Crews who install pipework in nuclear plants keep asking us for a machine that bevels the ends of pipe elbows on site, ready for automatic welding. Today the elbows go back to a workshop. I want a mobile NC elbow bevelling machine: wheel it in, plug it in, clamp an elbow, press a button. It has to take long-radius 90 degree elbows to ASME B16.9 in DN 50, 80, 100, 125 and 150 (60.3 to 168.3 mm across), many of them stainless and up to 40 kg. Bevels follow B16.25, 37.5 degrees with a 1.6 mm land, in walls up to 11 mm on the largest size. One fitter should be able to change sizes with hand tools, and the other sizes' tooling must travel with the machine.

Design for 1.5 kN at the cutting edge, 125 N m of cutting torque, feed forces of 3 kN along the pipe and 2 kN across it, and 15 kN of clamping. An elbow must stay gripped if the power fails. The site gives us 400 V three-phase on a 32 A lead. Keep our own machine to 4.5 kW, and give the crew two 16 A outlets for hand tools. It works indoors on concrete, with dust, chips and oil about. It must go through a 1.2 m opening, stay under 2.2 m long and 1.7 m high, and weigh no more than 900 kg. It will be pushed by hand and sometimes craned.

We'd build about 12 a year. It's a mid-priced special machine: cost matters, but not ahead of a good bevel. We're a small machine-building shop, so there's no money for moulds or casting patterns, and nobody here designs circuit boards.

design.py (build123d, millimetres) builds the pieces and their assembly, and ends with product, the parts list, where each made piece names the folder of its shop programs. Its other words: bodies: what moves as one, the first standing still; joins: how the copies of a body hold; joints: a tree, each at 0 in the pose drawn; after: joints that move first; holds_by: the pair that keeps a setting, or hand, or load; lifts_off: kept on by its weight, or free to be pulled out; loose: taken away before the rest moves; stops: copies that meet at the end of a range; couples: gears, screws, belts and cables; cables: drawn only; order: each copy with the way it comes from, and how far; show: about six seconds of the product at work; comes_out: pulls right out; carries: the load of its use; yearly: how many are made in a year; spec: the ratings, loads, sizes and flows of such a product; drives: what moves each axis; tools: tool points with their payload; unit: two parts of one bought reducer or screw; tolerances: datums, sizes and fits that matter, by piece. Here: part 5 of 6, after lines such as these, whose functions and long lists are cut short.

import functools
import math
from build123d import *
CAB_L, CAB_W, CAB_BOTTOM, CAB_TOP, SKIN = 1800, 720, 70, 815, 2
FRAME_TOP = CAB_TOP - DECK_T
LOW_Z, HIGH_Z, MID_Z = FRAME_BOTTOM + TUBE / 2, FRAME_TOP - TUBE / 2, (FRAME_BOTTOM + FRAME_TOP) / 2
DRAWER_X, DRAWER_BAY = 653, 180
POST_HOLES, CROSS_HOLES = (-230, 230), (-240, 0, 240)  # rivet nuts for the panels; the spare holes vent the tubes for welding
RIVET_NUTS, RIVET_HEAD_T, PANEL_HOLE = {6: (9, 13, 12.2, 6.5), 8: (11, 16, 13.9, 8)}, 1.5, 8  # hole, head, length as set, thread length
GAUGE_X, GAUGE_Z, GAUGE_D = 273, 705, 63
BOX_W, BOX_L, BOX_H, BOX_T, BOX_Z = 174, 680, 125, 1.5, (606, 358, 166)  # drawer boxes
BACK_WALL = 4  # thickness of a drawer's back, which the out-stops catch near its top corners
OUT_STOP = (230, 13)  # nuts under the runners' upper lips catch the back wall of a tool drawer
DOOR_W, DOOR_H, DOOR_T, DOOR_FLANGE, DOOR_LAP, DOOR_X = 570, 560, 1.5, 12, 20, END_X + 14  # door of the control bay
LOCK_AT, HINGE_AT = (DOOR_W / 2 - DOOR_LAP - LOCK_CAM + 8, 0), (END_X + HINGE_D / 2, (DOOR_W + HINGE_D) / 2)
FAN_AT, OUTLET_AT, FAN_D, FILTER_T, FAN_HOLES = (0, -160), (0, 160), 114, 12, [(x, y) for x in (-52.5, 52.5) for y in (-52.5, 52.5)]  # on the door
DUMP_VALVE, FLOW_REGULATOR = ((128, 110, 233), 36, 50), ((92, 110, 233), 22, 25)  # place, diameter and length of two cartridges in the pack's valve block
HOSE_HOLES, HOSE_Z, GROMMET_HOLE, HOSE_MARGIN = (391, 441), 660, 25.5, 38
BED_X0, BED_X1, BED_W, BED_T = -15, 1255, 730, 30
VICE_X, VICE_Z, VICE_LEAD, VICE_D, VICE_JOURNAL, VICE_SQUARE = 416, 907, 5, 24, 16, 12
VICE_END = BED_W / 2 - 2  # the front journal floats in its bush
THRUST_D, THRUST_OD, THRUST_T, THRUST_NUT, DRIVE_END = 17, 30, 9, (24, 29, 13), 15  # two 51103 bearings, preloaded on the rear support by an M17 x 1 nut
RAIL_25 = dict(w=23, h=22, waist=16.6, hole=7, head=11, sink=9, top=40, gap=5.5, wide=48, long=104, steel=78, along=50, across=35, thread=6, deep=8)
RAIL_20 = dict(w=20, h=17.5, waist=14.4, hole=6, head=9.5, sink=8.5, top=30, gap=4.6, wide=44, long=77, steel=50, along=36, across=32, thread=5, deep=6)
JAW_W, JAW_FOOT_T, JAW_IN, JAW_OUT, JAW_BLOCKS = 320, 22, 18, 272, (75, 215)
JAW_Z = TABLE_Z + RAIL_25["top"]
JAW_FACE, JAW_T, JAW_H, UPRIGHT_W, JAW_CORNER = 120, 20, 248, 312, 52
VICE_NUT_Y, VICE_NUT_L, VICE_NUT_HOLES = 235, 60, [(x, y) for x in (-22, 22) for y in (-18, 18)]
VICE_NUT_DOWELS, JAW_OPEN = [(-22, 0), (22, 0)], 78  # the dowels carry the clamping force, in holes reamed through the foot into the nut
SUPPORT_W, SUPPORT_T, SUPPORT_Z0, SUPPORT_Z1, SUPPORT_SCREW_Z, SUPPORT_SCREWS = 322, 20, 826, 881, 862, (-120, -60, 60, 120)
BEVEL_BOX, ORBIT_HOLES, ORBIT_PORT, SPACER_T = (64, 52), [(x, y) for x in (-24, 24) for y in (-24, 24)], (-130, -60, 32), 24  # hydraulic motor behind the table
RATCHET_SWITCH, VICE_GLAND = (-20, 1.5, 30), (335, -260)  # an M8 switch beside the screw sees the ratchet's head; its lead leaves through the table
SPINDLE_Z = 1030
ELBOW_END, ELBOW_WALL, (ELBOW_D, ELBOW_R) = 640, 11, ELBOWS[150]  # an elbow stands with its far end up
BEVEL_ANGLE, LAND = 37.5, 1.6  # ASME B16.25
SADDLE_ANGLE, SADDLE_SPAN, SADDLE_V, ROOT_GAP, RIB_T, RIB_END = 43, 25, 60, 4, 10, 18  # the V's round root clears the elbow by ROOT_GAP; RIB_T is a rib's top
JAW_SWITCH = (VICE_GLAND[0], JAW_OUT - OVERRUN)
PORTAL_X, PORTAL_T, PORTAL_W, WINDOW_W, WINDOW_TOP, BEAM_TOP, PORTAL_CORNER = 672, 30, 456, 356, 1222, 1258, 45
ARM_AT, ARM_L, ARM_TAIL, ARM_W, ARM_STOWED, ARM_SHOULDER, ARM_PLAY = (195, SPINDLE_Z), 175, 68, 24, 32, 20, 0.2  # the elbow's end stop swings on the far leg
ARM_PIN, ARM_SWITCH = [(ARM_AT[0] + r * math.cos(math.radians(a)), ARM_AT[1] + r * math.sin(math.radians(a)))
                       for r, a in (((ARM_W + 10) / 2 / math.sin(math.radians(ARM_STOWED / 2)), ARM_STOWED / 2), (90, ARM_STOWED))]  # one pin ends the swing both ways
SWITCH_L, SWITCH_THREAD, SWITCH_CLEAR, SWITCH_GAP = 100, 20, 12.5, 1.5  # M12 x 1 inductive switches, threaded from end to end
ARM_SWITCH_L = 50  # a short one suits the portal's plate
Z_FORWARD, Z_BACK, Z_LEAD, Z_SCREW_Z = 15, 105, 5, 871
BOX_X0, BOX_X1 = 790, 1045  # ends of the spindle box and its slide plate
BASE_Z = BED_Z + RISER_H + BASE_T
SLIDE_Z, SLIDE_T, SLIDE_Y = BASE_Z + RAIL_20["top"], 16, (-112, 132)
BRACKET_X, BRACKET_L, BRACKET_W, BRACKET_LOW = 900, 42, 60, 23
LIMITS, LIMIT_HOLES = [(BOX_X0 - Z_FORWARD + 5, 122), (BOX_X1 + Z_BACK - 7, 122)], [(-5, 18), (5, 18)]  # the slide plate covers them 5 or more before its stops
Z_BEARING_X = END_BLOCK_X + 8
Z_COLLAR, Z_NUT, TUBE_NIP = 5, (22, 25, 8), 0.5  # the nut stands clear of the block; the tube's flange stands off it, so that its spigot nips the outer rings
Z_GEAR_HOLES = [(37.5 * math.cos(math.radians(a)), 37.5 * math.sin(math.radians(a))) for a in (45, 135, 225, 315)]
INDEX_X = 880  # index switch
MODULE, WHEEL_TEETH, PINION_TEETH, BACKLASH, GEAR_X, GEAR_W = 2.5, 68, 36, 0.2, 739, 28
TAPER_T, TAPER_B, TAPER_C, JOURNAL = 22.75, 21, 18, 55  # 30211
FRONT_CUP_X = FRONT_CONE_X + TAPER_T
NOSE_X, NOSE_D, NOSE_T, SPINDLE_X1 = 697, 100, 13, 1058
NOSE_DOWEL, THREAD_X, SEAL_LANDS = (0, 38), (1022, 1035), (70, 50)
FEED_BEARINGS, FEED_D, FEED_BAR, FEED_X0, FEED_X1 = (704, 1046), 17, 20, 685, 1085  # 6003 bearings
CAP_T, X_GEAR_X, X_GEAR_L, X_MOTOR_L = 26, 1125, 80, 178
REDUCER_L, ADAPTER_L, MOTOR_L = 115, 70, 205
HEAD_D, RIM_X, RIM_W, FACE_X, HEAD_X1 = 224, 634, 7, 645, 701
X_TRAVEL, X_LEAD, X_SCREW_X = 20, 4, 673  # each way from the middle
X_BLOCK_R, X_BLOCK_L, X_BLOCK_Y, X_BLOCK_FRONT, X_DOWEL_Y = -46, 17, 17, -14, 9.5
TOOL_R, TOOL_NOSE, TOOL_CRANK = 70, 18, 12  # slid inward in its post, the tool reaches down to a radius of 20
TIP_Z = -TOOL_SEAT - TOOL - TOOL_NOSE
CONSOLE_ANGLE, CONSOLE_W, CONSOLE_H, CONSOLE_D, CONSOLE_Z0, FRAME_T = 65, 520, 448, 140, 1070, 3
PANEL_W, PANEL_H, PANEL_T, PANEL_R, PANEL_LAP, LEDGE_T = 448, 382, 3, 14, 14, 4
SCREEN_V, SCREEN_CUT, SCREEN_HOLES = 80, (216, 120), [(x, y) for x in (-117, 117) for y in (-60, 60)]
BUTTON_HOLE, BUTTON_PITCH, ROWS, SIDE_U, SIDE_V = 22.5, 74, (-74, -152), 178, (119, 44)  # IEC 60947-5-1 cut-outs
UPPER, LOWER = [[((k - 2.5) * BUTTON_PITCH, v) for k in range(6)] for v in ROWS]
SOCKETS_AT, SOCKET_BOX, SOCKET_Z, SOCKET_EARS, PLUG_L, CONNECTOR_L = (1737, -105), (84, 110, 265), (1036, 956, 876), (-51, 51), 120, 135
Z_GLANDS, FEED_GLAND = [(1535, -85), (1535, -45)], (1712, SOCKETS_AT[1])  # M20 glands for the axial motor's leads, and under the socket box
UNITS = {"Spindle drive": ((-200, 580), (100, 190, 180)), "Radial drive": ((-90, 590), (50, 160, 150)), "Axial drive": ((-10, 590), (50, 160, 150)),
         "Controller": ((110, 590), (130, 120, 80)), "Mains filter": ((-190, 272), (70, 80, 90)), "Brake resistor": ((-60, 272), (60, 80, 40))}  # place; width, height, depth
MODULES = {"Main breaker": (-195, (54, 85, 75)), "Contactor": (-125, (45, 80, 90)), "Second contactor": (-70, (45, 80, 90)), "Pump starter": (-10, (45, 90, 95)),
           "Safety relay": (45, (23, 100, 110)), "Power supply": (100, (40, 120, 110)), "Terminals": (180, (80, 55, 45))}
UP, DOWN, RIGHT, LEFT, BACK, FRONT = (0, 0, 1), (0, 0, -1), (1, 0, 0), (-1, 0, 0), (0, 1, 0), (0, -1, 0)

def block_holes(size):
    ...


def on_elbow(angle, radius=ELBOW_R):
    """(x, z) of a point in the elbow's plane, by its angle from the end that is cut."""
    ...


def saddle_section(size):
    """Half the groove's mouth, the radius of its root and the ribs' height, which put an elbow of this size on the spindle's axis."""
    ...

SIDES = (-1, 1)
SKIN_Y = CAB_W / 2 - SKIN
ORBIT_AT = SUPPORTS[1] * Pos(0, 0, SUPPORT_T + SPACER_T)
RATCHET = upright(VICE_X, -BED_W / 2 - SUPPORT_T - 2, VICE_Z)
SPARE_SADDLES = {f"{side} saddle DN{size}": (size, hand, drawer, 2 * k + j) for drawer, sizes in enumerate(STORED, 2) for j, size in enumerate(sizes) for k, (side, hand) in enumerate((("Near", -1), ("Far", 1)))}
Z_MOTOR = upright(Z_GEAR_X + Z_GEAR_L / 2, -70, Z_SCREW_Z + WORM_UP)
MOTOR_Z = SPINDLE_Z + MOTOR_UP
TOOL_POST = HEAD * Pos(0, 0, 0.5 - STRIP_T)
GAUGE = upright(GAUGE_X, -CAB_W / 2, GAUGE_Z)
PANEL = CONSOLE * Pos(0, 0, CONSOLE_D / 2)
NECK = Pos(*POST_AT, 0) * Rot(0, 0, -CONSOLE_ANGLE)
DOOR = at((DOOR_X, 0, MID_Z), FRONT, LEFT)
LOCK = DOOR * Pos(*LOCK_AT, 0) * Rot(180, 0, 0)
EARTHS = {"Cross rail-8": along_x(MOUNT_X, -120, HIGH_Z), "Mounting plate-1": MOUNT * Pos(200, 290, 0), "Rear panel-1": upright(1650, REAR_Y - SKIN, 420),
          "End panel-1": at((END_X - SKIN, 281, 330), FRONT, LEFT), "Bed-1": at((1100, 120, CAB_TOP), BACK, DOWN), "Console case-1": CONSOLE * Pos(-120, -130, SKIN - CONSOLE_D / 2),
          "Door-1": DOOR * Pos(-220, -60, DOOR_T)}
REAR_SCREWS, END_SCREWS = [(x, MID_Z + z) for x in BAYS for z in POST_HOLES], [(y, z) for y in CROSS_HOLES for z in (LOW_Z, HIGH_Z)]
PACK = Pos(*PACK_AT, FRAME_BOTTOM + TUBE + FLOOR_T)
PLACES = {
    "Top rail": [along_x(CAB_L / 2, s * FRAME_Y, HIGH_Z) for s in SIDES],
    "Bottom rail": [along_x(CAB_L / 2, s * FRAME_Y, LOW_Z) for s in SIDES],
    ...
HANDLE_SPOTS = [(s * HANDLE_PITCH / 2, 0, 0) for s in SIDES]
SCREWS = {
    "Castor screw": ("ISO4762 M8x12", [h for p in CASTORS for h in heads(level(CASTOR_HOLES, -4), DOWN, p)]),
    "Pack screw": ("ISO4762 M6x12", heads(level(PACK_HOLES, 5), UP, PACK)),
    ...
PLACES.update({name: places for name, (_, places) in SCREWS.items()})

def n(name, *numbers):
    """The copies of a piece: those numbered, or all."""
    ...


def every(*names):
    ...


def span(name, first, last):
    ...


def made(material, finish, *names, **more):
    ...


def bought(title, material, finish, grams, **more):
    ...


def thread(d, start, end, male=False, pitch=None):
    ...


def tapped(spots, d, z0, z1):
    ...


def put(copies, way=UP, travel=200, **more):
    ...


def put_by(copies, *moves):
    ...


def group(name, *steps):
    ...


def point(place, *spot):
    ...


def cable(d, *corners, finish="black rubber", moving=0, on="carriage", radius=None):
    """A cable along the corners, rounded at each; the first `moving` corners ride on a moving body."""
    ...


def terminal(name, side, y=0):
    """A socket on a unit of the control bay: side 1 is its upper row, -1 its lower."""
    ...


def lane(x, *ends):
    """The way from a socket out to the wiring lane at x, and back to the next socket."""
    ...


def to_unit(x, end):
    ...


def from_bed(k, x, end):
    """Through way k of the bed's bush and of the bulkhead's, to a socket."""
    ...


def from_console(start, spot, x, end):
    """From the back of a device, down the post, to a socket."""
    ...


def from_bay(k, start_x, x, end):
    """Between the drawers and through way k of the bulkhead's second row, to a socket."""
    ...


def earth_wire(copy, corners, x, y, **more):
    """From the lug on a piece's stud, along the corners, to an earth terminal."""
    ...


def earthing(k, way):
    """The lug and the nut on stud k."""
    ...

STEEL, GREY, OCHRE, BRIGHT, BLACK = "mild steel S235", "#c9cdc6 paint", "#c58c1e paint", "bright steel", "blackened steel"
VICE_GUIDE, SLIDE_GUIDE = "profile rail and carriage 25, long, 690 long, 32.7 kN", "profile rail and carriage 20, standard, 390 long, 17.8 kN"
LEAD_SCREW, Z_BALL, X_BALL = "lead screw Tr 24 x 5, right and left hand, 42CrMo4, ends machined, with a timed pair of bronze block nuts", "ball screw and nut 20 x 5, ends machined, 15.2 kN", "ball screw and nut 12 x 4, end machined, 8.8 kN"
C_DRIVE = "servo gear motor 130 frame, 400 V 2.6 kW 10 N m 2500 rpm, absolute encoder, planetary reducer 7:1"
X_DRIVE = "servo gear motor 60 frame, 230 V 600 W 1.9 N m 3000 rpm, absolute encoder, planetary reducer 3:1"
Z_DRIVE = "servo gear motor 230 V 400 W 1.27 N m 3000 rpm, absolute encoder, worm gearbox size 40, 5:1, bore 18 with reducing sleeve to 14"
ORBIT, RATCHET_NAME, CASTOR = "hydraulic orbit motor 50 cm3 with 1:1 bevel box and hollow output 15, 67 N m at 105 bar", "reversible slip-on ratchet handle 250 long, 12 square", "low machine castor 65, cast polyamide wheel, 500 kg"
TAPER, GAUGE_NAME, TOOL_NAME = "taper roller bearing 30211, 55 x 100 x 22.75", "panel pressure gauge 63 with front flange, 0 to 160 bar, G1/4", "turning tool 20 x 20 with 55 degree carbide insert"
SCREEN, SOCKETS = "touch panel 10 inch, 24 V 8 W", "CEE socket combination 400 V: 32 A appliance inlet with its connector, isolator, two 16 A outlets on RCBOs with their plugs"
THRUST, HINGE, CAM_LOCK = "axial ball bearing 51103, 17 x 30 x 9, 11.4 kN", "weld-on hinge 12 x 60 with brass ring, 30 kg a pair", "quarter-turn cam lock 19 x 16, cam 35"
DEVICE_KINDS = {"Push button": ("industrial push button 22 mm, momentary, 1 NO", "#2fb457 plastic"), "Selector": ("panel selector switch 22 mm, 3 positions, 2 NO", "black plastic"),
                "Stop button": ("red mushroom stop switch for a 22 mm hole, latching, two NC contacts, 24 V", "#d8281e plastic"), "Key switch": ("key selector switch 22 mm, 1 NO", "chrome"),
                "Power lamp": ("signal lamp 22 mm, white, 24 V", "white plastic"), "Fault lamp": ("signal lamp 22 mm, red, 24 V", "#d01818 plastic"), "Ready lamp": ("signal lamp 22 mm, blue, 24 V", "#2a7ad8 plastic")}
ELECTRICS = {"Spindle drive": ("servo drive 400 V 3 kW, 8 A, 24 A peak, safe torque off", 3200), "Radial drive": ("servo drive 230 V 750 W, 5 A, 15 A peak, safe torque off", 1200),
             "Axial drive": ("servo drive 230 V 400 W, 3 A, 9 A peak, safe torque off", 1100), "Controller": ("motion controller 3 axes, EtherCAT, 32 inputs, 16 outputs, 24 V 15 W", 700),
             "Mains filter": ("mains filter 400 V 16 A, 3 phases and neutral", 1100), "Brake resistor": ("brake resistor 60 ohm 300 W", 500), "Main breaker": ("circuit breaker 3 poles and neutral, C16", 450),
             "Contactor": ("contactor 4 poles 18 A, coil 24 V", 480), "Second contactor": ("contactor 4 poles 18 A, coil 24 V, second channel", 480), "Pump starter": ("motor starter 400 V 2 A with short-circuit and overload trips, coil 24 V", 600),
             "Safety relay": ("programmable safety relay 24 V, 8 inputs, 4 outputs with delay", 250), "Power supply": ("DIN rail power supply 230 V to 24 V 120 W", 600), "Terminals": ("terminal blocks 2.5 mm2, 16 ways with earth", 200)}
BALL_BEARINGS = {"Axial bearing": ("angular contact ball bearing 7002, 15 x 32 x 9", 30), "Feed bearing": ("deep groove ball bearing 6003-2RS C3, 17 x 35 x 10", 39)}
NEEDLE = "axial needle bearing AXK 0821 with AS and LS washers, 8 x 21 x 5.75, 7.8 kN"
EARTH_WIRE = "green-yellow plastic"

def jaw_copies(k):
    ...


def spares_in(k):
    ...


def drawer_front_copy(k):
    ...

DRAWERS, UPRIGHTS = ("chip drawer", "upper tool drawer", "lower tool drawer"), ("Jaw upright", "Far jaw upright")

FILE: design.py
WELDS = ([(post, f"{rail}-{s}") for s in (1, 2) for post in span("Frame post", 4 * s - 3, 4 * s) + n("End post", s) for rail in ("Bottom rail", "Top rail")]
         + [(f"Cross rail-{k}", f"{'Bottom' if k < 5 else 'Top'} rail-{s}") for k in range(1, 10) for s in (1, 2)]
         + [(f"Castor pad-{k}", f"Bottom rail-{2 - k % 2}") for k in range(1, 5)] + [(f"Castor pad-{k}", f"Cross rail-{1 if k < 3 else 4}") for k in range(1, 5)]
         + [(f"{pad_name}-{k}", f"{rail}-{(k + 1) // 2}") for pad_name, rail in (("Foot pad", "Bottom rail"), ("Bed pad", "Top rail")) for k in range(1, 5)]
         + [(f"Plate carrier-{k}", f"Frame post-{p}") for k in (1, 2) for p in (4, 8)]
         + [(f"Drawer runner-{k}", f"Frame post-{p + (k > 3)}") for k in range(1, 7) for p in (2, 6)]
         + [("Pump floor-1", c) for c in n("Cross rail", 1, 2)] + [("Cable floor-1", c) for c in n("Cross rail", 3, 4)] + [("Deck-1", c) for c in n("Top rail")]
         + [("Front skin-1", c) for c in ("Top rail-1", "Bottom rail-1", "Left skin-1")] + [("Left skin-1", c) for c in n("Cross rail", 1, 5)] + [("Hose plate-1", "Top rail-2")]
         + list(zip(EARTHS, n("Earth stud")))
         + [(f"Drawer box-{k}", end) for k in (1, 2, 3) for end in (drawer_front_copy(k), f"Drawer back-{k}")]
         + list(zip(every(*UPRIGHTS), n("Jaw foot"))) + [(f"Jaw gusset-{k + 1}", others[k // 2]) for k in range(4) for others in (n("Jaw foot"), every(*UPRIGHTS))]
         + [("Bulkhead-1", c) for c in n("Frame post", 4, 8)] + [(c, "End panel-1") for c in n("Lower hinge half")] + [(c, "Door-1") for c in n("Upper hinge half")]
         + [(c, "Console frame-1") for c in every("Console rim", "Console side rim")]
         + [("Post tube-1", "Post foot-1"), ("Post cap-1", "Post tube-1"), ("Post neck-1", "Post cap-1"), ("Console frame-1", "Console case-1"), ("Panel ledge-1", "Console frame-1")])  # MAG fillets; the skins are stitched from inside, and the studs are shot on
RIVETED = list(zip(every("Panel rivet nut", "Handle rivet nut"), [c for c in span("Frame post", 5, 8) + ["End post-2"] for _ in POST_HOLES] + n("Cross rail", 4, 9) * len(CROSS_HOLES) + n("End post", 1, 1, 2, 2)))
# Dowels (m6), bushes, seals, grommets and the inner rings on k5 seats get their grip from their tolerances, and are drawn at nominal size
PRESSED = ([(c, "Bed-1") for c in every("Table dowel", "Base dowel")] + [(c, "Slide plate-1") for c in n("Box dowel")] + [("Nose dowel-1", "Spindle-1"), ("Gauge pointer-1", "Gauge dial-1"), ("Loom bush-1", "Bed-1")]
           + list(zip(n("Vice nut dowel"), n("Jaw foot", 1, 1, 2, 2))) + [(c, "Head-1") for c in n("Block dowel")] + [(c, "Tool slide-1") for c in n("Slide dowel")]
           + list(zip(every("Saddle dowel", "Saddle diamond pin"), every(*UPRIGHTS) * 2)) + [(c, "Gear case-1") for c in n("Cover dowel")] + list(zip(n("Mitre pin"), n("Mitre gear")))
           + [("Mitre pin-1", "Feed shaft-1"), ("Mitre pin-2", "Radial screw-1"), ("Arm pin-1", "Portal-1")]
           + [("Support bush-1", "Front support-1"), ("Rear bush-1", "Rear support-1"), ("Front seal-1", "Gear cover-1"), ("Rear seal-1", "Rear cap-1")]
           + [(c, "Spindle-1") for c in n("Bearing cone") + n("Feed bearing outer", 1)] + [(c, "Feed shaft-1") for c in n("Feed bearing inner")]
           + [(c, "Axial screw-1") for c in n("Axial bearing inner")] + [("Radial bush-1", "Screw block-1")])
SPINDLE_SOCKETS = [point(PLACES["Spindle motor"][0], 87, 0, z) for z in (MOTOR_L - 48, MOTOR_L - 13)]
RADIAL_SOCKETS = [point(PLACES["Radial motor"][0], 52, 0, z) for z in (X_MOTOR_L - 52, X_MOTOR_L - 15)]
AXIAL_SOCKETS = [point(Z_MOTOR, 38, 60, z) for z in (38, 66)]
LEAD_END, PLUG_ENDS = point(PLACES["CEE connector"][0], 0, 0, CONNECTOR_L), [point(p, 0, 0, PLUG_L) for p in PLACES["CEE plug"]]
DUMP_PLUG = point(PACK * Pos(*DUMP_VALVE[0]), 0, DUMP_VALVE[2], 0)
TOOL_TIP = point(TOOL_POST, 0, TOOL_R, TIP_Z)
# The feeds at the elbow: the tip on its end face, just outside it, at the land, and just inside the bore
AT_END, OUTSIDE, AT_LAND, INSIDE = ELBOW_END - TOOL_TIP[0], *[ELBOW_D / 2 + r - TOOL_R for r in (2, LAND - ELBOW_WALL, -ELBOW_WALL - 2)]
WITHDRAWN, ARM_DOWN, RATCHET_OFF, DOOR_OPEN = Z_BACK - 10, 180 - ARM_STOWED, 30, 103
DRAWER_OUT = BOX_L - BACK_WALL - SKIN_Y + OUT_STOP[0] - 4

product = {
    "name": "Mobile NC elbow bevelling machine",
    "yearly": 12,
    "pieces": {
        **made(STEEL, GREY, "Top rail", "Bottom rail", "Frame post", "End post", "Cross rail", "Castor pad", "Foot pad", "Bed pad", "Plate carrier", "Pump floor", "Deck", "Drawer back"),
        **made("steel DC01", GREY, "Cable floor", "Bulkhead", "Front skin", "Left skin", "Rear panel", "Hose plate", "End panel", "Door", "Drawer runner", "Drawer box", "Chip drawer front", "Tool drawer front"),
        **made(STEEL, "#dddbcc paint", "Post foot", "Post tube", "Post cap", "Post neck", "Panel ledge", "Console rim", "Console side rim"),
        **made("steel DC01", "#dddbcc paint", "Console case", "Console frame"),
        **made("aluminium 5052-H32", "#dcd8c8 paint", "Console panel"),
        **made("aluminium 5052-H32", "anodised aluminium", "Name plate"),
        **made(STEEL, "zinc steel", "Mounting plate", "Clamp plate"),
        **made("stainless steel 304", "stainless steel", "Chute side", "Chip hood"),
        **made(STEEL, BRIGHT, "Bed", "Vice plate", "Jaw foot", "Jaw gusset"),
        **made(STEEL, OCHRE, *UPRIGHTS, "Front support", "Rear support", "Riser", "Rail plate", "Spindle box", "Gear case"),
        **made(STEEL, "#dde2e4 paint", "Portal", "End block"),
        **made(STEEL, "#9a9c94 paint", "Gear cover", "Rear cap"),
        **made("aluminium 7075-T6", "anodised aluminium", "Saddle", *SPARE_SADDLES),  # hard anodised, so that they leave no iron on stainless elbows
        **made("steel C45", BLACK, "Slide plate", "Nut bracket", "Head", "Tool slide", "Nut holder", "Screw block", "Stop arm"),
        **made("alloy steel 42CrMo4", BLACK, "Tool post"),  # all 42CrMo4 is bought quenched and tempered
        **made(STEEL, BLACK, "Pinion washer"),
        **made("steel C45", BRIGHT, "Wheel spacer", "Cup spacer", "Cup ring"),
        **made("alloy steel 42CrMo4", BRIGHT, "Spindle wheel", "Pinion", "Feed shaft"),
        **made("alloy steel 42CrMo4", BRIGHT, "Spindle", threads=[thread(JOURNAL, *[(0, 0, x - NOSE_X) for x in THREAD_X], True, 2)]),
        **made("phosphor bronze", "bronze", "Guide strip", "Way liner"),
        **made("aluminium 6061-T6", "anodised aluminium", "Torque tube", "Coupling housing", "Motor spacer"),
        **{name: {"bought": standard} for name, (standard, _) in SCREWS.items()},
        "Foot nut": {"bought": "ISO4032 M16"}, "Gauge nut": {"bought": "ISO4032 M3"}, "Filter nut": {"bought": "ISO4032 M4"}, "Stop nut": {"bought": "ISO4032 M5"},
        "Switch nut": {"bought": "ISO4035 M12x1"}, "Ratchet switch nut": {"bought": "ISO4035 M8x1"},
        **{name: bought(f"blind rivet nut M{m}, flat head, sheet 3-5.5, steel", "zinc steel", "zinc steel", grams, set=True, threads=[thread(m, (0, 0, RIVET_NUTS[m][3] - RIVET_NUTS[m][2]), (0, 0, -RIVET_NUTS[m][2]))])
           for name, m, grams in (("Panel rivet nut", 6, 4.7), ("Handle rivet nut", 8, 7.3))},
        "Radial lock nut": {"bought": "ISO7040 M8"},
        "Table dowel": {"bought": "ISO2338 10x30"}, "Base dowel": {"bought": "ISO2338 10x90"}, "Box dowel": {"bought": "ISO2338 8x30"}, "Nose dowel": {"bought": "ISO2338 6x14"},
        "Vice nut dowel": {"bought": "ISO2338 10x30"}, "Block dowel": {"bought": "ISO2338 6x10"}, "Slide dowel": {"bought": "ISO2338 8x16"},
        "Arm pin": {"bought": "ISO2338 10x50"}, "Cover dowel": {"bought": "ISO2338 6x20"},
        **{name: bought(f"locating pin 10 x 24, hardened and ground, shank p6, {form} head 9.97 h6", "bearing steel 100Cr6", "ground steel", grams)
           for name, form, grams in (("Saddle dowel", "round", 14.5), ("Saddle diamond pin", "diamond", 13))},
        "Mitre pin": bought("slotted spring pin ISO 8752 3 x 24, heavy duty, 6.32 kN", "spring steel", "oiled spring steel", 0.8, flexible=True),
        "Arm screw": bought("shoulder screw 12 x 20, M10, ISO 7379, 12.9", "alloy steel 12.9", BLACK, 40, threads=[thread(10, (0, 0, -3), (0, 0, -16), True)]),
        "Grease nipple": bought("straight grease nipple M6, DIN 71412 A", "zinc steel", "zinc steel", 3.1, threads=[thread(6, (0, 0, 0), (0, 0, -5.5), True)]),
        "Felt wiper": bought("self-adhesive felt strip 70 x 8 x 0.8", "felt", "grey felt", 0.2),
        "Vice key": bought("parallel key DIN 6885 A 5 x 5 x 40", "steel C45", BRIGHT, 8), "Axial key": bought("step key 5 / 6 x 20 for a reducing sleeve 14 to 18", "steel C45", BRIGHT, 6),
        "Pinion key": bought("parallel key DIN 6885 A 8 x 7 x 25", "steel C45", BRIGHT, 10), "Wheel key": bought("parallel key DIN 6885 AB 16 x 10 x 25", "steel C45", BRIGHT, 29),
        "Bow handle": bought("bow handle 140, M6 inserts", "PA6-GF30", "black plastic", 75, threads=tapped([p[:2] for p in HANDLE_SPOTS], 6, 0, 12)),
        "Push handle": bought("steel tube handle 18, 150 x 100, with two screw plates", "steel", "#23204a paint", 320),
        "Castor fork": bought(CASTOR, "steel", "zinc steel", 750), "Castor wheel": bought(CASTOR, "PA6", "black plastic", 130),
        "Drawer magnet": bought("block magnet 20 x 10 x 5, NdFeB N42, 38 N", "NdFeB", "nickel", 7.5),
        "Levelling foot": bought("steel machine foot, one piece, M16 stud 80 long, sole 80, 15 kN", "steel", "zinc steel", 420, threads=[thread(16, (0, 0, 32), (0, 0, 112), True)]),
        "Gauge case": bought(GAUGE_NAME, "brass", "brass", 200), "Gauge dial": bought(GAUGE_NAME, "aluminium", "#f1e8d2 paint", 14), "Gauge pointer": bought(GAUGE_NAME, "aluminium", "black paint", 1),
        "Power pack": bought("hydraulic power pack 400 V 0.75 kW, 3.4 l/min, relief valve 20 to 105 bar, 12 l tank, 4/3 solenoid valve 24 V with float centre behind a pressure-compensated flow regulator 3.4 l/min, "
                             "0.75 l accumulator behind a check valve, with a normally open dump valve 24 V 0.6 A, pressure switch in the closing line", "steel", "#35507a paint", 43000),
        "Hose grommet": bought("rubber grommet 25 x 19 x 2", "rubber NBR", "black rubber", 3),
        **{name: bought(f"clamping cable gland M{m} x 1.5 for {cables} mm cable, IP68", "PA6", "light grey plastic", grams, threads=[thread(m, (0, 0, 0), (0, 0, -6), True, 1.5)])
           for name, m, cables, grams in (("Deck gland", 20, "7 to 13", 13), ("Feed gland", 20, "7 to 13", 11), ("Vice gland", 12, "3.5 to 7", 4))},
        "Rear seal tape": bought("self-adhesive EPDM foam tape 12 x 2, 2.3 m", "foam", "black rubber", 8), "End seal tape": bought("self-adhesive EPDM foam tape 12 x 2, 2.5 m", "foam", "black rubber", 9),
        "Door seal": bought("self-adhesive soft EPDM foam profile 12 x 18, 2.2 m", "foam", "black rubber", 60),
        "Lower hinge half": bought(HINGE, STEEL, GREY, 32), "Upper hinge half": bought(HINGE, STEEL, GREY, 19),
        "Lock barrel": bought(CAM_LOCK, "zinc die-cast", "chrome", 18, threads=[thread(19, (0, 0, 0), (0, 0, -16), True, 1)]), "Lock plug": bought(CAM_LOCK, "zinc die-cast", "zinc steel", 23),
        "Lock nut": bought(CAM_LOCK, "zinc steel", "zinc steel", 3.2, threads=[thread(19, (0, 0, 0), (0, 0, 3), pitch=1)]),
        "Air filter": bought("louvred air filter for a 120 mm fan, G3 mat, IP54", "ABS V0", "light grey plastic", 110),
        "Earth stud": bought("weld stud M6 x 16, ISO 13918 PT, steel 4.8, copper plated", STEEL, "copper plated steel", 3, threads=[thread(6, (0, 0, 2), (0, 0, 16), True)]),
        "Earth lug": bought("earth ring lug M6 for 4 mm2", "copper", "tin", 2),
        "Earth nut": bought("serrated flange nut M6, class 8, zinc plated, DIN 6923", "steel, class 8", "zinc steel", 3.8, threads=[thread(6, (0, 0, 0), (0, 0, 6))]),
        "Loom bush": bought("split cable grommet 140 x 44 with strain relief, 8 ways", "rubber NBR", "black rubber", 200),
        "Bulkhead bush": bought("split cable grommet 140 x 44 for sheet, 14 ways", "rubber NBR", "black rubber", 55),
        "Edge guard": bought("grommet strip for 5 mm plate, 330 long", "rubber NBR", "black rubber", 14),
        "Fan": bought("fan 120 x 25, 24 V 3 W", "PBT-GF30", "black plastic", 160, threads=tapped(FAN_HOLES, 4, 0, 12)),
        "DIN rail": bought("DIN rail 35 x 7.5, 500 long", "steel", "zinc steel", 170),
        **{name: bought(title, "aluminium and plastic" if name in UNITS else "PA6 V0", "dark grey plastic" if name in UNITS else "light grey plastic", grams) for name, (title, grams) in ELECTRICS.items()},
        "Lifting ring": bought("swivel lifting point M16, 1.1 t", "forged steel", "#d8182c paint", 850, threads=[thread(16, (0, 0, 0), (0, 0, -24), True)]),
        "Rest buffer": bought("rubber buffer 32 x 15 with M8 stud", "rubber NBR", "black rubber", 25, threads=[thread(8, (0, 0, 0), (0, 0, -11), True)]),
        "Vice rail": bought(VICE_GUIDE, "bearing steel", "ground steel", 2215),
        "Vice block": bought(VICE_GUIDE, "bearing steel", "ground steel", 650, threads=tapped(block_holes(RAIL_25), 6, RAIL_25["top"], RAIL_25["top"] - RAIL_25["deep"])),
        "Vice block caps": bought(VICE_GUIDE, "acetal (POM)", "#d8142c plastic", 40),
        "Slide rail": bought(SLIDE_GUIDE, "bearing steel", "ground steel", 860),
        "Slide block": bought(SLIDE_GUIDE, "bearing steel", "ground steel", 280, threads=tapped(block_holes(RAIL_20), 5, RAIL_20["top"], RAIL_20["top"] - RAIL_20["deep"])),
        "Slide block caps": bought(SLIDE_GUIDE, "acetal (POM)", "black plastic", 24),
        "Vice screw": bought(LEAD_SCREW, "alloy steel 42CrMo4", BLACK, 2400, threads=[thread(VICE_D, (0, 0, -VICE_END), (0, 0, -20), True, VICE_LEAD), thread(VICE_D, (0, 0, 20), (0, 0, VICE_END), True, VICE_LEAD),
                                                                            thread(THRUST_D, *[(0, 0, BED_W / 2 + SUPPORT_T + THRUST_T + z) for z in (-2, THRUST_NUT[2] + 1)], True, 1)]),
        **{name: bought(LEAD_SCREW, "phosphor bronze", "bronze", 1000, threads=tapped(VICE_NUT_HOLES, 8, JAW_Z - VICE_Z, JAW_Z - VICE_Z - 16)
                        + [thread(VICE_D, (0, -VICE_NUT_L / 2, 0), (0, VICE_NUT_L / 2, 0), pitch=VICE_LEAD)]) for name in ("Right-hand nut", "Left-hand nut")},
        "Support bush": bought("flanged bush 16 x 18 x 17", "phosphor bronze", "bronze", 9),
        "Rear bush": bought("wrapped bronze bush 17 x 19 x 10", "phosphor bronze", "bronze", 5),
        "Thrust housing washer": bought(THRUST, "bearing steel 100Cr6", "ground steel", 9.6), "Thrust shaft washer": bought(THRUST, "bearing steel 100Cr6", "ground steel", 16.4),
        **{name: bought(f"bearing lock nut M{m} x 1, {flats} square, with locking set screw", "steel", BLACK, grams, threads=[thread(m, (0, 0, 0), (0, 0, height), pitch=1)])
           for name, m, (flats, _, height), grams in (("Vice lock nut", THRUST_D, THRUST_NUT, 32), ("Axial lock nut", 15, Z_NUT, 16))},
        "Vice motor": bought(ORBIT, "cast iron", "black paint", 3500), "Vice motor output": bought(ORBIT, "steel", BRIGHT, 230),
        "Ratchet socket": bought(RATCHET_NAME, "steel", "chrome", 70), "Ratchet knob": bought(RATCHET_NAME, "steel", BLACK, 16),
        "Ratchet lever": bought(RATCHET_NAME, "steel", "brass", 330), "Ratchet grip": bought(RATCHET_NAME, "TPE", "#d81e2c plastic", 35),
        "Limit switch": bought("inductive limit switch 18 x 18, 24 V PNP NC, 5 mm", "PBT-GF30", "black plastic", 30),
        **{name: bought("inductive switch M12 x 1, 100 long, flush, 24 V PNP, 4 mm", "brass", "nickel", 55, threads=[thread(12, (0, 0, 0), (0, 0, SWITCH_L), True, 1)]) for name in ("Index switch", "Jaw switch")},
        "Arm switch": bought("inductive switch M12 x 1, 50 long, flush, 24 V PNP, 4 mm", "brass", "nickel", 30, threads=[thread(12, (0, 0, 0), (0, 0, ARM_SWITCH_L), True, 1)]),
        "Ratchet switch": bought("inductive switch M8 x 1, 30 long, flush, 24 V PNP NC, 2 mm", "stainless steel 303", "stainless steel", 10, threads=[thread(8, (0, 0, 0), (0, 0, RATCHET_SWITCH[2]), True, 1)]),
        "Axial screw": bought(Z_BALL, "bearing steel", BRIGHT, 1100, threads=[thread(15, (0, 0, 21), (0, 0, 34), True, 1)]), "Axial nut": bought(Z_BALL, "bearing steel", "grey steel", 320),
        "Radial screw": bought(X_BALL, "bearing steel", BRIGHT, 110, threads=[thread(8, (0, 0, X_BLOCK_R - 12), (0, 0, X_BLOCK_R), True)]), "Radial nut": bought(X_BALL, "bearing steel", "grey steel", 100),
        "Axial collar": bought("bearing spacer collar 15 x 20 x 5, ground", "steel", BRIGHT, 5.4),
        "Spindle nut": bought("slotted lock nut KM 11, M55 x 2", "steel", BLACK, 160, threads=[thread(JOURNAL, (0, 0, 0), (0, 0, 11), pitch=2)]),
        **{f"{name} {ring}": bought(title, "bearing steel 100Cr6", "ground steel", grams * share) for name, (title, grams) in BALL_BEARINGS.items() for ring, share in (("inner", 0.3), ("outer", 0.7))},
        "Bearing cup": bought(TAPER, "bearing steel 100Cr6", "ground steel", 231), "Bearing cone": bought(TAPER, "bearing steel 100Cr6", "ground steel", 469),
        "Front seal": bought("shaft seal 70 x 90 x 10 A", "rubber NBR", "black rubber", 45), "Rear seal": bought("shaft seal 50 x 72 x 8 A", "rubber NBR", "black rubber", 30),
        "Feed circlip": bought("shaft circlip DIN 471 17 x 1, groove 16.2 x 1.1", "spring steel", "blackened spring steel", 0.833, flexible=True),
        "Radial bearing inner": bought(NEEDLE, "bearing steel 100Cr6", "ground steel", 8.2), "Radial bearing outer": bought(NEEDLE, "bearing steel 100Cr6", "ground steel", 2.3),
        "Radial bush": bought("wrapped bronze bush 8 x 10 x 6", "phosphor bronze", "bronze", 1.5),
        "Radial shim": bought("shim ring DIN 988 8 x 14 x 0.5", "steel", BRIGHT, 0.4),
        "Feed coupling": bought("bellows safety coupling 42 x 57, clamp hubs 14, ball detent set to 2.5 N m", "aluminium and steel", "anodised aluminium", 220),
        "Mitre gear": bought("mitre gear module 1.5, 20 teeth, bore 8, hardened", "steel C45", BLACK, 50),
        "Worm gearbox": bought(Z_DRIVE, "aluminium", "#e2e8ea paint", 1700, threads=tapped(Z_GEAR_HOLES, 6, 0, 11)), "Axial motor": bought(Z_DRIVE, "aluminium", "#e2e8ea paint", 3400),
        "Worm output": bought(Z_DRIVE, "steel", BRIGHT, 650), "Worm sleeve": bought(Z_DRIVE, "steel", BRIGHT, 48),
        "Spindle reducer": bought(C_DRIVE, "steel", "#e4dccc paint", 7500), "Spindle motor": bought(C_DRIVE, "aluminium", "black paint", 11500),
        "Reducer shaft": bought(C_DRIVE, "steel", BRIGHT, 680, threads=[thread(8, (0, 0, GEAR_X - BOX_X0 + 1), (0, 0, GEAR_X - BOX_X0 + 21))]),
        "Radial reducer": bought(X_DRIVE, "aluminium", "#dcd6c8 paint", 950), "Radial motor": bought(X_DRIVE, "aluminium", "black paint", 2100), "Radial reducer shaft": bought(X_DRIVE, "steel", BRIGHT, 90),
        "Cutting tool": bought(TOOL_NAME, "steel", BLACK, 320), "Carbide insert": bought(TOOL_NAME, "tungsten carbide", "brass", 7),

        "Touch panel": bought(SCREEN, "PC-ABS V0", "#e4e4de plastic", 950, threads=tapped(SCREEN_HOLES, 4, 0, 6)), "Touch screen": bought(SCREEN, "glass", "#a8740e plastic", 100),
        **{name: bought(title, "PA6 V0", finish, 20, threads=[thread(22, (0, 0, 0), (0, 0, -PANEL_T - 10), True, 1)]) for name, (title, finish) in DEVICE_KINDS.items()},
        **{name + " block": bought(title, "PA6 V0", "dark grey plastic", 40, threads=[thread(22, (0, 0, -PANEL_T), (0, 0, -PANEL_T - 11), pitch=1)]) for name, (title, _) in DEVICE_KINDS.items()},
        "Socket box": bought(SOCKETS, "PC V0", "#dddbcc plastic", 2200), "CEE connector": bought(SOCKETS, "PA6 V0", "#cc1c24 plastic", 290), "CEE plug": bought(SOCKETS, "PA6 V0", "#cc1c24 plastic", 160),
    },
    "bodies": {
        "frame": ["Bed-1"],
        "carriage": every("Slide block", "Slide block caps", "Slide plate", "Slide screw", "Nut bracket", "Bracket screw", "Axial nut", "Axial nut screw", "Spindle box", "Box dowel", "Box screw", "Cup spacer", "Bearing cup",
                          "Cup ring", "Gear case", "Case screw", "Gear cover", "Cover dowel", "Cover screw", "Grease plug", "Front seal", "Rear seal", "Index switch", "Spindle reducer", "Spindle motor", "Reducer screw", "Rear cap", "Cap screw",
                          "Coupling housing", "Radial reducer", "Radial motor", "Radial drive screw") + n("Switch nut", 3),
        "axial screw": every("Axial screw", "Axial bearing inner", "Axial collar", "Axial lock nut", "Axial key", "Worm output", "Worm sleeve"),
        "head": every("Spindle", "Bearing cone", "Wheel key", "Spindle wheel", "Wheel spacer", "Spindle nut", "Feed bearing outer", "Head", "Nose dowel", "Head screw", "Screw block", "Block screw", "Radial bearing outer",
                      "Radial bush", "Block dowel", "Guide strip", "Gib screw", "Chip hood", "Felt wiper", "Strip screw") + n("Grease nipple", 1, 2),
        "pinion": every("Reducer shaft", "Pinion key", "Pinion", "Pinion washer", "Pinion screw"),
        "feed shaft": every("Feed shaft", "Feed bearing inner", "Feed circlip", "Feed coupling", "Radial reducer shaft") + ["Mitre gear-1", "Mitre pin-1"],
        "radial screw": every("Radial screw", "Radial bearing inner", "Radial shim", "Radial lock nut") + ["Mitre gear-2", "Mitre pin-2"],
        "tool slide": every("Tool slide", "Way liner", "Slide dowel", "Nut holder", "Holder screw", "Radial nut", "Radial nut screw", "Tool post", "Tool post screw", "Cutting tool", "Carbide insert", "Tool screw", "Bridge screw")
                      + n("Grease nipple", 3),
        "near jaw": jaw_copies(1), "far jaw": jaw_copies(2),
        "vice screw": every("Vice screw", "Thrust shaft washer", "Vice lock nut", "Vice key", "Vice motor output"),
        "ratchet socket": every("Ratchet socket", "Ratchet knob"), "ratchet": every("Ratchet lever", "Ratchet grip"), "stop arm": n("Stop arm"),
        "door": every("Door", "Door seal", "Upper hinge half", "Lock barrel", "Lock nut", "Fan", "Air filter", "Fan screw", "Filter nut") + [f"Earth {name}-7" for name in ("stud", "lug", "nut")], "door lock": n("Lock plug"),
        **{name: n("Drawer box", k) + n("Drawer back", k) + [drawer_front_copy(k)] + n("Bow handle", k) + n("Handle screw", 2 * k - 1, 2 * k) + spares_in(k) for k, name in enumerate(DRAWERS, 1)},
        **{f"wheel {k}": n("Castor wheel", k) for k in range(1, 5)},
    },
    "joins": [[a, b, "weld"] for a, b in WELDS] + [[a, b, "press"] for a, b in PRESSED] + [[a, b, "stake"] for a, b in RIVETED]
             + [[a, b, "glue"] for a, b in [("Name plate-1", "Left skin-1"), ("Gauge dial-1", "Gauge case-1"), ("Touch screen-1", "Touch panel-1"), *zip(n("Drawer magnet"), span("Drawer runner", 4, 6)),
                                             ("Rear seal tape-1", "Rear panel-1"), ("End seal tape-1", "End panel-1"), ("Door seal-1", "Door-1"), *zip(n("Felt wiper"), n("Chip hood")), *zip(n("Way liner"), n("Tool slide", 1, 1))]]
             + [[c, f"Drawer box-{k}", "rests"] for k in (2, 3) for c in spares_in(k)]
             + [["Feed coupling-1", c, "clamp"] for c in ("Feed shaft-1", "Radial reducer shaft-1")] + [[f"{name}-1", "DIN rail-1", "snap"] for name in MODULES],
    "joints": [
        # The range runs from stop to stop; the limit switches leave over 100 of it to the controller
        {"name": "axial feed", "type": "slide", "on": "frame", "moves": "carriage", "at": [BRACKET_X, 0, SLIDE_Z], "axis": RIGHT, "range": [-Z_FORWARD, Z_BACK]},
        {"name": "axial screw", "type": "hinge", "on": "frame", "moves": "axial screw", "at": [Z_BEARING_X, 0, Z_SCREW_Z], "axis": RIGHT},
        {"name": "spindle", "type": "hinge", "on": "carriage", "moves": "head", "at": [FRONT_CUP_X, 0, SPINDLE_Z], "axis": RIGHT},
        {"name": "pinion", "type": "hinge", "on": "carriage", "moves": "pinion", "at": [BOX_X0, 0, MOTOR_Z], "axis": RIGHT},
        {"name": "radial feed", "type": "slide", "on": "head", "moves": "tool slide", "at": [FACE_X, 0, SPINDLE_Z], "axis": UP, "range": [-X_TRAVEL, X_TRAVEL]},
        {"name": "radial screw", "type": "hinge", "on": "head", "moves": "radial screw", "at": [X_SCREW_X, 0, SPINDLE_Z + X_BLOCK_R], "axis": UP},
        {"name": "feed shaft", "type": "hinge", "on": "head", "moves": "feed shaft", "at": [FEED_BEARINGS[0], 0, SPINDLE_Z], "axis": RIGHT},
        {"name": "vice", "type": "slide", "on": "frame", "moves": "near jaw", "at": [VICE_X, -JAW_FACE, JAW_Z], "axis": BACK, "range": [-JAW_OPEN, JAW_IN]},
        {"name": "vice screw", "type": "hinge", "on": "frame", "moves": "vice screw", "at": [VICE_X, 0, VICE_Z], "axis": BACK},
        {"name": "far jaw", "type": "slide", "on": "frame", "moves": "far jaw", "at": [VICE_X, JAW_FACE, JAW_Z], "axis": FRONT, "range": [-JAW_OPEN, JAW_IN]},
        # For setting up by hand, while the valve floats. The ratchet only slips on: as long as the ratchet switch sees it, the safety relay keeps pump and valve off
        {"name": "ratchet socket", "type": "slide", "on": "frame", "moves": "ratchet socket", "at": list(point(RATCHET, 0, 0, 11)), "axis": FRONT, "range": [0, RATCHET_OFF], "loose": True},
        {"name": "ratchet", "type": "hinge", "on": "ratchet socket", "moves": "ratchet", "at": list(point(RATCHET, 0, 0, 11)), "axis": FRONT, "holds_by": ["Ratchet lever-1", "Ratchet socket-1"]},
        {"name": "stop arm", "type": "hinge", "on": "frame", "moves": "stop arm", "at": [PORTAL_X, *ARM_AT], "axis": RIGHT, "range": [0, ARM_DOWN], "after": {"axial feed": WITHDRAWN}, "holds_by": "hand"},
        {"name": "door lock", "type": "hinge", "on": "door", "moves": "door lock", "at": list(point(LOCK, 0, 0, 0)), "axis": RIGHT, "range": [0, 90], "holds_by": ["Lock plug-1", "Lock barrel-1"]},
        {"name": "door", "type": "hinge", "on": "frame", "moves": "door", "at": [*HINGE_AT, MID_Z], "axis": UP, "range": [0, DOOR_OPEN], "after": {"door lock": 90}, "lifts_off": True},
        # The chip drawer comes out to be emptied
        *[{"name": name, "type": "slide", "on": "frame", "moves": name, "at": [DRAWER_X, -SKIN_Y, z], "axis": FRONT, **({"range": [0, DRAWER_OUT]} if k else {"range": [0, BOX_L], "comes_out": True})}
          for k, (name, z) in enumerate(zip(DRAWERS, BOX_Z))],
        *[{"name": f"wheel {k}", "type": "hinge", "on": "frame", "moves": f"wheel {k}", "at": list(point(p, 0, 0, 0)), "axis": BACK} for k, p in enumerate(PLACES["Castor wheel"], 1)],
    ],
    "stops": [{"joint": "axial feed", "at": end, "between": ["Nut bracket-1", "Rail plate-1"]} for end in (-Z_FORWARD, Z_BACK)]
             + [{"joint": "radial feed", "at": s * X_TRAVEL, "between": ["Tool slide-1", "Head-1"]} for s in SIDES]
             + [{"joint": "vice", "at": -JAW_OPEN, "between": ["Right-hand nut-1", "Jaw stop-1"]}, {"joint": "vice", "at": JAW_IN, "between": ["Jaw foot-1", "Jaw foot-2"]}]
             + [{"joint": name, "at": 0, "between": [drawer_front_copy(k), f"Drawer runner-{k}"]} for k, name in enumerate(DRAWERS, 1)]
             + [{"joint": DRAWERS[k - 1], "at": DRAWER_OUT, "between": [f"Drawer back-{k}", f"Stop nut-{2 * k - 2}"]} for k in (2, 3)]
             + [{"joint": "stop arm", "at": end, "between": ["Stop arm-1", "Arm pin-1"]} for end in (0, ARM_DOWN)] + [{"joint": "door", "at": DOOR_OPEN, "between": ["Door-1", "Push handle-2"]}],
    "couples": [
        {"follows": "axial screw", "drive": "axial feed", "ratio": -360 / Z_LEAD, "between": ["Axial screw-1", "Axial nut-1"], "unit": True},
        {"follows": "pinion", "drive": "spindle", "ratio": -WHEEL_TEETH / PINION_TEETH, "between": ["Pinion-1", "Spindle wheel-1"]},
        {"follows": "radial screw", "drive": "radial feed", "ratio": -360 / X_LEAD, "between": ["Radial screw-1", "Radial nut-1"], "unit": True},
        {"follows": "feed shaft", "drive": "radial screw", "ratio": 1, "between": ["Mitre gear-1", "Mitre gear-2"]},
        {"follows": "vice screw", "drive": "vice", "ratio": -360 / VICE_LEAD, "between": ["Vice screw-1", "Right-hand nut-1"], "unit": True},
        {"follows": "far jaw", "drive": "vice screw", "ratio": -VICE_LEAD / 360, "between": ["Left-hand nut-1", "Vice screw-1"], "unit": True},
    ],
    "drives": [
        # 10 N m x 7 x 68 / 36 x 0.95; 189 rpm at rated speed, and 227 rpm with the motor at its top speed of 3000
        {"joint": "spindle", "by": ["Spindle reducer-1", "Reducer shaft-1"], "rated": 125, "peak": 250, "speed": 1360},
        # 1.27 N m x 5 x 0.85 on a 5 mm lead gives 6 kN; the drive limits it to 3 kN in the cut
        {"joint": "axial feed", "by": ["Worm gearbox-1", "Worm output-1"], "rated": 3000, "peak": 6000, "speed": 50},
        # the feed shaft runs with the spindle, and its lead or lag turns the 4 mm screw; if the two fall out of step, the safety coupling lets go at 2.5 N m, which is 3.2 kN
        {"joint": "radial feed", "by": ["Radial reducer-1", "Radial reducer shaft-1"], "rated": 2000, "peak": 3000, "speed": 25, "with": "spindle"},
        # 50 cm3 x 105 bar x 0.8 gives 67 N m at 66 rpm; each self-locking Tr 24 x 5 nut asks 2.15 N m a kN. For thin walls the relief valve and the feed force are turned down together
        {"joint": "vice", "by": ["Vice motor-1", "Vice motor output-1"], "rated": 15000, "peak": 15500, "speed": 5.5},
    ],
    "tools": [{"on": "Carbide insert-1", "at": list(TOOL_TIP), "payload_kg": 0.5},
              {"on": "Saddle-1", "at": [on_elbow(SADDLE_ANGLE)[0], saddle_section(150)[2] - JAW_FACE, on_elbow(SADDLE_ANGLE)[1]], "payload_kg": 40}],
    # Rails. 400 V 3 + N + PE, 32 A: shop lead with its female connector > appliance inlet > isolator > two RCBOs and 16 A outlets for hand tools, and down through the deck > main breaker, 16 A.
    # Main breaker > mains filter > two contactors in series, each switching the three phases and the neutral > drives and pump starter > pump, 2 A. All leads are unplugged before the machine is wheeled.
    # 230 V, phase to neutral: the two feed drives, 5 A, and the power supply. 24 V, 5 A: power supply > terminals > controller, safety relay, console, valves, switches, fan.
    # Spindle motor (6.5 A, 13 A peak), radial motor (3.5 A) and axial motor (2.8 A): each a power and an encoder lead to its own drive; the brake resistor hangs on the spindle drive.
    # Index, jaw and limit switches, 4/3 valve, pressure switch, pump starter, buttons, lamps and touch panel: controller. The drives take their set values by EtherCAT.
    # Stop button, ratchet switch and arm switch: safety relay, which has a two-channel lead to the safe torque off input of each drive, and switches the coils of contactors, pump starter and dump valve.
    # The dump valve hangs on the output that enables the pump starter, and is open without current: the stop button, the ratchet or a loss of power empties the accumulator into the tank.
    # The jaws move only while their button is held and the ratchet is off. Once they grip, the valve stays on, the accumulator keeps the pressure, and the pump tops it up.
    # The spindle runs only while the pressure switch is made, the jaw switch is still covered (empty jaws run past it) and the stop arm is stowed; the feeds too wait for the arm. The head has no guard.
    # Earth: supply core > stud on the frame > earth terminals > a stud each on mounting plate, rear panel, end panel, door, bed and console, masked when coated; the motor leads carry their own earth cores.
    # Oil: tank > pump > check valve > accumulator with its dump valve to the tank > flow regulator > 4/3 valve > two hoses > vice motor, and a third hose to the gauge. All of it runs in bought units and hoses, so that no flow is listed
    # Stop button, two channels: the controller stops the drives in step, then the safety relay takes their torque off and drops both contactors. The vice screw locks itself without power.
    "cables": [
        cable(16, LEAD_END, (1745, -365, SOCKET_Z[0]), (1870, -390, 920), (1950, -430, 720), (1950, -300, 480), (1990, -230, 9), (1960, -400, 9), (1720, -400, 9), (1600, -300, 9), (1580, 400, 9), (1750, 800, 9), radius=100),  # the shop's lead
        cable(12, PLUG_ENDS[0], (1745, -345, SOCKET_Z[1]), (1870, -340, 830), (1945, -365, 660), (1985, -330, 540), (2030, -160, 300), (2150, -120, 7), (2400, -200, 7), (2500, -20, 7), radius=120),  # leads of two hand tools
        cable(10, PLUG_ENDS[1], (1745, -335, SOCKET_Z[2]), (1835, -310, 830), (1850, -250, 720), (1860, -200, 450), (1900, -130, 6), (2100, 60, 6), (2500, 140, 6), radius=70),
        cable(13, (*FEED_GLAND, CAB_TOP), (*FEED_GLAND, 368), *to_unit(1580, terminal("Main breaker", -1))),
        *[cable(d, *lane(x, terminal(*a), terminal(*b)), finish=colour) for d, x, colour, a, b in [
            (9, 1420, "black rubber", ("Main breaker", 1), ("Mains filter", 1)), (9, 1440, "black rubber", ("Mains filter", -1), ("Contactor", -1)),
            (7, 1410, "black rubber", ("Contactor", 1, -10), ("Second contactor", 1, -10)), (9, 1500, "black rubber", ("Second contactor", -1, -12), ("Spindle drive", -1, -25)),
            (7, 1470, "black rubber", ("Second contactor", -1), ("Radial drive", -1, -8)), (7, 1480, "black rubber", ("Second contactor", -1, 12), ("Axial drive", -1, -8)),
            (7, 1460, "black rubber", ("Second contactor", -1, 18), ("Pump starter", -1, -10)),
            (4, 1492, "blue plastic", ("Safety relay", 1, -9), ("Spindle drive", -1, 38)), (4, 1462, "blue plastic", ("Safety relay", 1, -3), ("Radial drive", -1, -16)), (4, 1442, "blue plastic", ("Safety relay", 1, 3), ("Axial drive", -1, -16)),
            (7, 1520, "black rubber", ("Spindle drive", -1, 25), ("Brake resistor", 1)), (6, 1430, "black rubber", ("Main breaker", 1, 15), ("Power supply", 1)),
            (5, 1410, "blue plastic", ("Power supply", -1), ("Terminals", -1, -20)), (5, 1400, "blue plastic", ("Terminals", 1, -30), ("Controller", -1, 40)),
            (5, 1420, "blue plastic", ("Terminals", -1), ("Safety relay", -1)), (4, 1415, "blue plastic", ("Safety relay", 1, -6), ("Contactor", 1, 12)),
            (4, 1405, "blue plastic", ("Safety relay", 1), ("Second contactor", 1, 12)), (4, 1395, "blue plastic", ("Safety relay", -1, -6), ("Pump starter", -1, 12)),
            (4, 1425, "blue plastic", ("Safety relay", -1, 6), ("Controller", -1, -40)), (4, 1435, "blue plastic", ("Controller", -1), ("Pump starter", 1, 12)),
            (5, 1450, "grey plastic", ("Controller", 1, -45), ("Axial drive", 1, 10)), (5, 1445, "grey plastic", ("Axial drive", 1, -10), ("Radial drive", 1, 10)),
            (5, 1475, "grey plastic", ("Radial drive", 1, -10), ("Spindle drive", 1, 30))]],
        cable(4, point(EARTHS["Cross rail-8"], 0, -23, 4.2), point(EARTHS["Cross rail-8"], 0, -40, 12), (1465, -130, 720), *to_unit(1465, terminal("Main breaker", -1, -18)), finish=EARTH_WIRE),
        cable(4, point(EARTHS["Cross rail-8"], 0, -23, 4.2), point(EARTHS["Cross rail-8"], 0, -40, 12), (1470, 40, 720), *to_unit(1470, terminal("Terminals", 1, -10)), finish=EARTH_WIRE),
        earth_wire("Mounting plate-1", [(1330, 200, 240)], 1350, 35),
        earth_wire("Rear panel-1", [(1650, 300, 250), (1480, 250, 250)], 1480, 28),  # the panels' wires hang in a loop, long enough to set the panel down
        earth_wire("End panel-1", [(1720, 240, 230), (1520, 200, 230)], 1520, 21),
        earth_wire("Door-1", [(1775, 225, 330), (1730, 170, 215), (1540, 170, 215)], 1540, -8, moving=3, on="door"),
        cable(4, point(EARTHS["Bed-1"], 0, -23, 4.2), point(EARTHS["Bed-1"], 0, -50, 4.2), (1000, 120, 640), *from_bay(3, 1000, 1460, terminal("Terminals", -1, 14)), finish=EARTH_WIRE),
        earth_wire("Console case-1", [point(NECK, -14, -14, CONSOLE_Z0 + 50), point(NECK, -14, -14, FRAME_TOP - 90)], 1490, 7),
        cable(11, SPINDLE_SOCKETS[0], (SPINDLE_SOCKETS[0][0], 200, MOTOR_Z), (1120, 330, 1130), (1097, 330, 1010), *from_bed(3, 1540, terminal("Spindle drive", -1)), moving=2, finish="#e07018 rubber"),
        cable(7, SPINDLE_SOCKETS[1], (SPINDLE_SOCKETS[1][0], 200, MOTOR_Z), (1140, 330, 1130), (1111, 330, 1010), *from_bed(2, 1520, terminal("Spindle drive", 1)), moving=2),
        cable(8, RADIAL_SOCKETS[0], (RADIAL_SOCKETS[0][0], 130, SPINDLE_Z), (1230, 300, 1090), (1125, 330, 1010), *from_bed(1, 1500, terminal("Radial drive", -1, 10)), moving=2),
        cable(7, RADIAL_SOCKETS[1], (RADIAL_SOCKETS[1][0], 140, SPINDLE_Z), (1260, 310, 1090), (1139, 330, 1010), *from_bed(0, 1490, terminal("Radial drive", 1)), moving=2),
        cable(4, point(PLACES["Index switch"][0], 0, 0, SWITCH_L), (INDEX_X, 200, SPINDLE_Z), (980, 320, 1090), (1083, 300, 1010), *from_bed(4, 1440, terminal("Controller", 1, 45)), moving=2),
        cable(4, (LIMITS[0][0], LIMITS[0][1] + 24, BASE_Z + 5), (LIMITS[0][0], 200, BASE_Z + 5), (1000, 230, 990), *from_bed(6, 1420, terminal("Controller", 1, 15))),
        cable(4, (LIMITS[1][0], LIMITS[1][1] + 24, BASE_Z + 5), (LIMITS[1][0], 190, BASE_Z + 5), (1069, 200, 990), *from_bed(5, 1430, terminal("Controller", 1, 30))),
        cable(4, point(PLACES["Arm switch"][0], 0, 0, ARM_SWITCH_L), (830, *ARM_SWITCH), (980, 265, 970), *from_bed(7, 1410, terminal("Safety relay", 1, 9))),
        cable(4, point(PLACES["Jaw switch"][0], 0, 0, SWITCH_L), (*JAW_SWITCH, 700), *from_bay(4, JAW_SWITCH[0], 1450, terminal("Controller", 1, 55))),
        cable(3, point(PLACES["Ratchet switch"][0], 0, 0, RATCHET_SWITCH[2]), (VICE_X + RATCHET_SWITCH[0], -347, VICE_Z), (VICE_GLAND[0], -347, 916), (*VICE_GLAND, 916), (*VICE_GLAND, 735), (315, 244, 735),
              *from_bay(5, 315, 1400, terminal("Safety relay", -1, 9)), radius=10),
        *[cable(7, start, (gland[0] + out, *start[1:]), (*gland, 890), (*gland, 735), *to_unit(x, end))
          for start, gland, out, x, end in zip(AXIAL_SOCKETS, Z_GLANDS[::-1], (-10, 10), (1530, 1510), (terminal("Axial drive", -1, 10), terminal("Axial drive", 1)))],
        cable(9, point(PACK, -60, 85, 330), point(PACK, -60, 244, 330), *from_bay(7, 300, 1560, terminal("Pump starter", 1))),
        cable(5, point(PACK, 150, 60, 240), point(PACK, 190, 60, 240), point(PACK, 190, 60, 399), *from_bay(6, 470, 1470, terminal("Controller", -1, 20))),  # 4/3 valve and pressure switch
        cable(5, DUMP_PLUG, (DUMP_PLUG[0], 215, DUMP_PLUG[2]), (DUMP_PLUG[0], 215, 550), (860, 215, 550), *from_bay(2, 950, 1530, terminal("Safety relay", -1, -9))),  # dump valve
        cable(5, *from_console((*LOWER[3], 52), (12, 12), 1540, terminal("Safety relay", 1, 6))),
        cable(6, *from_console((0, SCREEN_V, 42), (-12, 12), 1520, terminal("Controller", 1, -20))),
        cable(9, *from_console((-SIDE_U, SIDE_V[0], 52), (4, -14), 1550, terminal("Controller", -1, -20))),
        cable(4, *from_console((SIDE_U, SIDE_V[0], 52), (18, -4), 1560, terminal("Terminals", 1, 12)), finish="blue plastic"),
        *[cable(3, point(PANEL, *a, -52), point(PANEL, *a, -75), point(PANEL, *b, -75), point(PANEL, *b, -52), finish="blue plastic")
          for chain in ([(-SIDE_U, v) for v in SIDE_V] + UPPER + [(SIDE_U, v) for v in SIDE_V[::-1]], [UPPER[0]] + LOWER[:3] + LOWER[4:] + [UPPER[5]]) for a, b in zip(chain, chain[1:])],
        cable(3, point(DOOR, *FAN_AT, DOOR_T + 25), point(DOOR, *FAN_AT, 42), (1775, 210, 300), (1730, 150, 215), (1560, 150, 215), *to_unit(1450, terminal("Terminals", 1, 25)), moving=3, on="door"),
        *[cable(12, point(ORBIT_AT, ORBIT_PORT[0] - 14 * s, *ORBIT_PORT[1:]), point(ORBIT_AT, ORBIT_PORT[0] - 14 * s, -110, ORBIT_PORT[2]), (x, 490, HOSE_Z), (x, 250, HOSE_Z), (*port[:2], HOSE_Z), port, radius=85)
          for s, x, port in zip(SIDES, HOSE_HOLES, (point(PACK, 95, 85, 284), point(PACK, 130, 85, 284)))],  # hydraulic hoses
        cable(6, point(GAUGE, 0, 0, -48), (GAUGE_X, -200, GAUGE_Z), (*point(PACK, 110, 40, 0)[:2], GAUGE_Z), point(PACK, 110, 40, 284), radius=60),  # gauge hose
    ],
    "order": [
        {"put": n("Bottom rail")}, put(span("Cross rail", 1, 4)), put(every("Frame post", "End post"), UP, 700),
        put(n("Castor pad") + n("Foot pad"), DOWN, 60), put(every("Pump floor", "Cable floor"), UP, 700), put(every("Plate carrier", "Bulkhead"), UP, 700), put(n("Drawer runner"), FRONT, 800),
        put(n("Top rail")), put(span("Cross rail", 5, 9)), put(n("Bed pad") + n("Deck")), put(n("Left skin"), LEFT), put(n("Front skin"), FRONT), put(n("Hose plate"), BACK), put_by(n("Earth stud", 1), (40, 0, 0), (0, 0, -150), (700, 0, 0)),
        put(span("Panel rivet nut", 1, len(REAR_SCREWS)), BACK), put(n("Panel rivet nut")[len(REAR_SCREWS):] + n("Handle rivet nut"), RIGHT), put(n("Hose grommet"), BACK),
        put(n("Name plate"), LEFT), put(every("Castor fork", "Castor wheel"), DOWN, 120), put(n("Castor screw"), DOWN, 120),
        *[step for k in range(1, 5) for step in (group(f"foot {k}", n("Levelling foot", k), put(n("Foot nut", k))), put([f"@foot {k}"], DOWN, 140))],
        put(every("Gauge case", "Gauge dial", "Gauge pointer"), FRONT), put(n("Gauge screw"), FRONT), put(n("Gauge nut"), BACK, 750),
        put_by(n("Power pack"), (0, 0, 10), (0, 700, 0)), put_by(n("Pack screw"), (0, 0, 60), (0, 700, 0)),
        put(n("Deck gland")), put_by(n("Feed gland"), (0, 0, -100), (400, 0, 0)), put(n("Bulkhead bush"), RIGHT, 700),
        *[put_by(n(name, 1), (40, 0, 0), (0, 0, -150), (700, 0, 0)) for name in ("Earth lug", "Earth nut")],
        group("control plate", n("Mounting plate"), put(n("Earth stud", 2), RIGHT), *earthing(2, RIGHT), put(n("Edge guard"), RIGHT), put(every(*UNITS, "DIN rail"), RIGHT), put(n("Unit screw"), RIGHT, 250), put(every(*MODULES), RIGHT)),
        put(["@control plate"], RIGHT, 700), put(n("Mounting screw"), RIGHT, 700),
        group("post", n("Post foot"), put(n("Post tube")), put(n("Post cap")), put(n("Post neck"))), put(["@post"]), put(n("Post screw"), UP, 300),
        put(n("Socket box"), UP, 300), put(n("Socket box screw"), UP, 300), put(every("CEE connector", "CEE plug"), FRONT),
        *[group(f"jaw {k}", n("Jaw foot", k), put(n(UPRIGHTS[k - 1])), put(n("Jaw gusset", 2 * k - 1, 2 * k), UP, 300), put(n("Saddle dowel", k) + n("Saddle diamond pin", k), way)) for k, way in ((1, BACK), (2, FRONT))],
        group("vice screw", n("Vice screw"), put(n("Right-hand nut"), FRONT, 300), put(n("Left-hand nut"), BACK, 300), put(n("Thrust shaft washer", 1) + n("Thrust housing washer", 1), BACK)),
        group("front support", n("Front support"), put(n("Support bush"), BACK), put(n("Ratchet switch"), BACK), put(n("Ratchet switch nut"), BACK)), group("rear support", n("Rear support"), put(n("Rear bush"), BACK)),
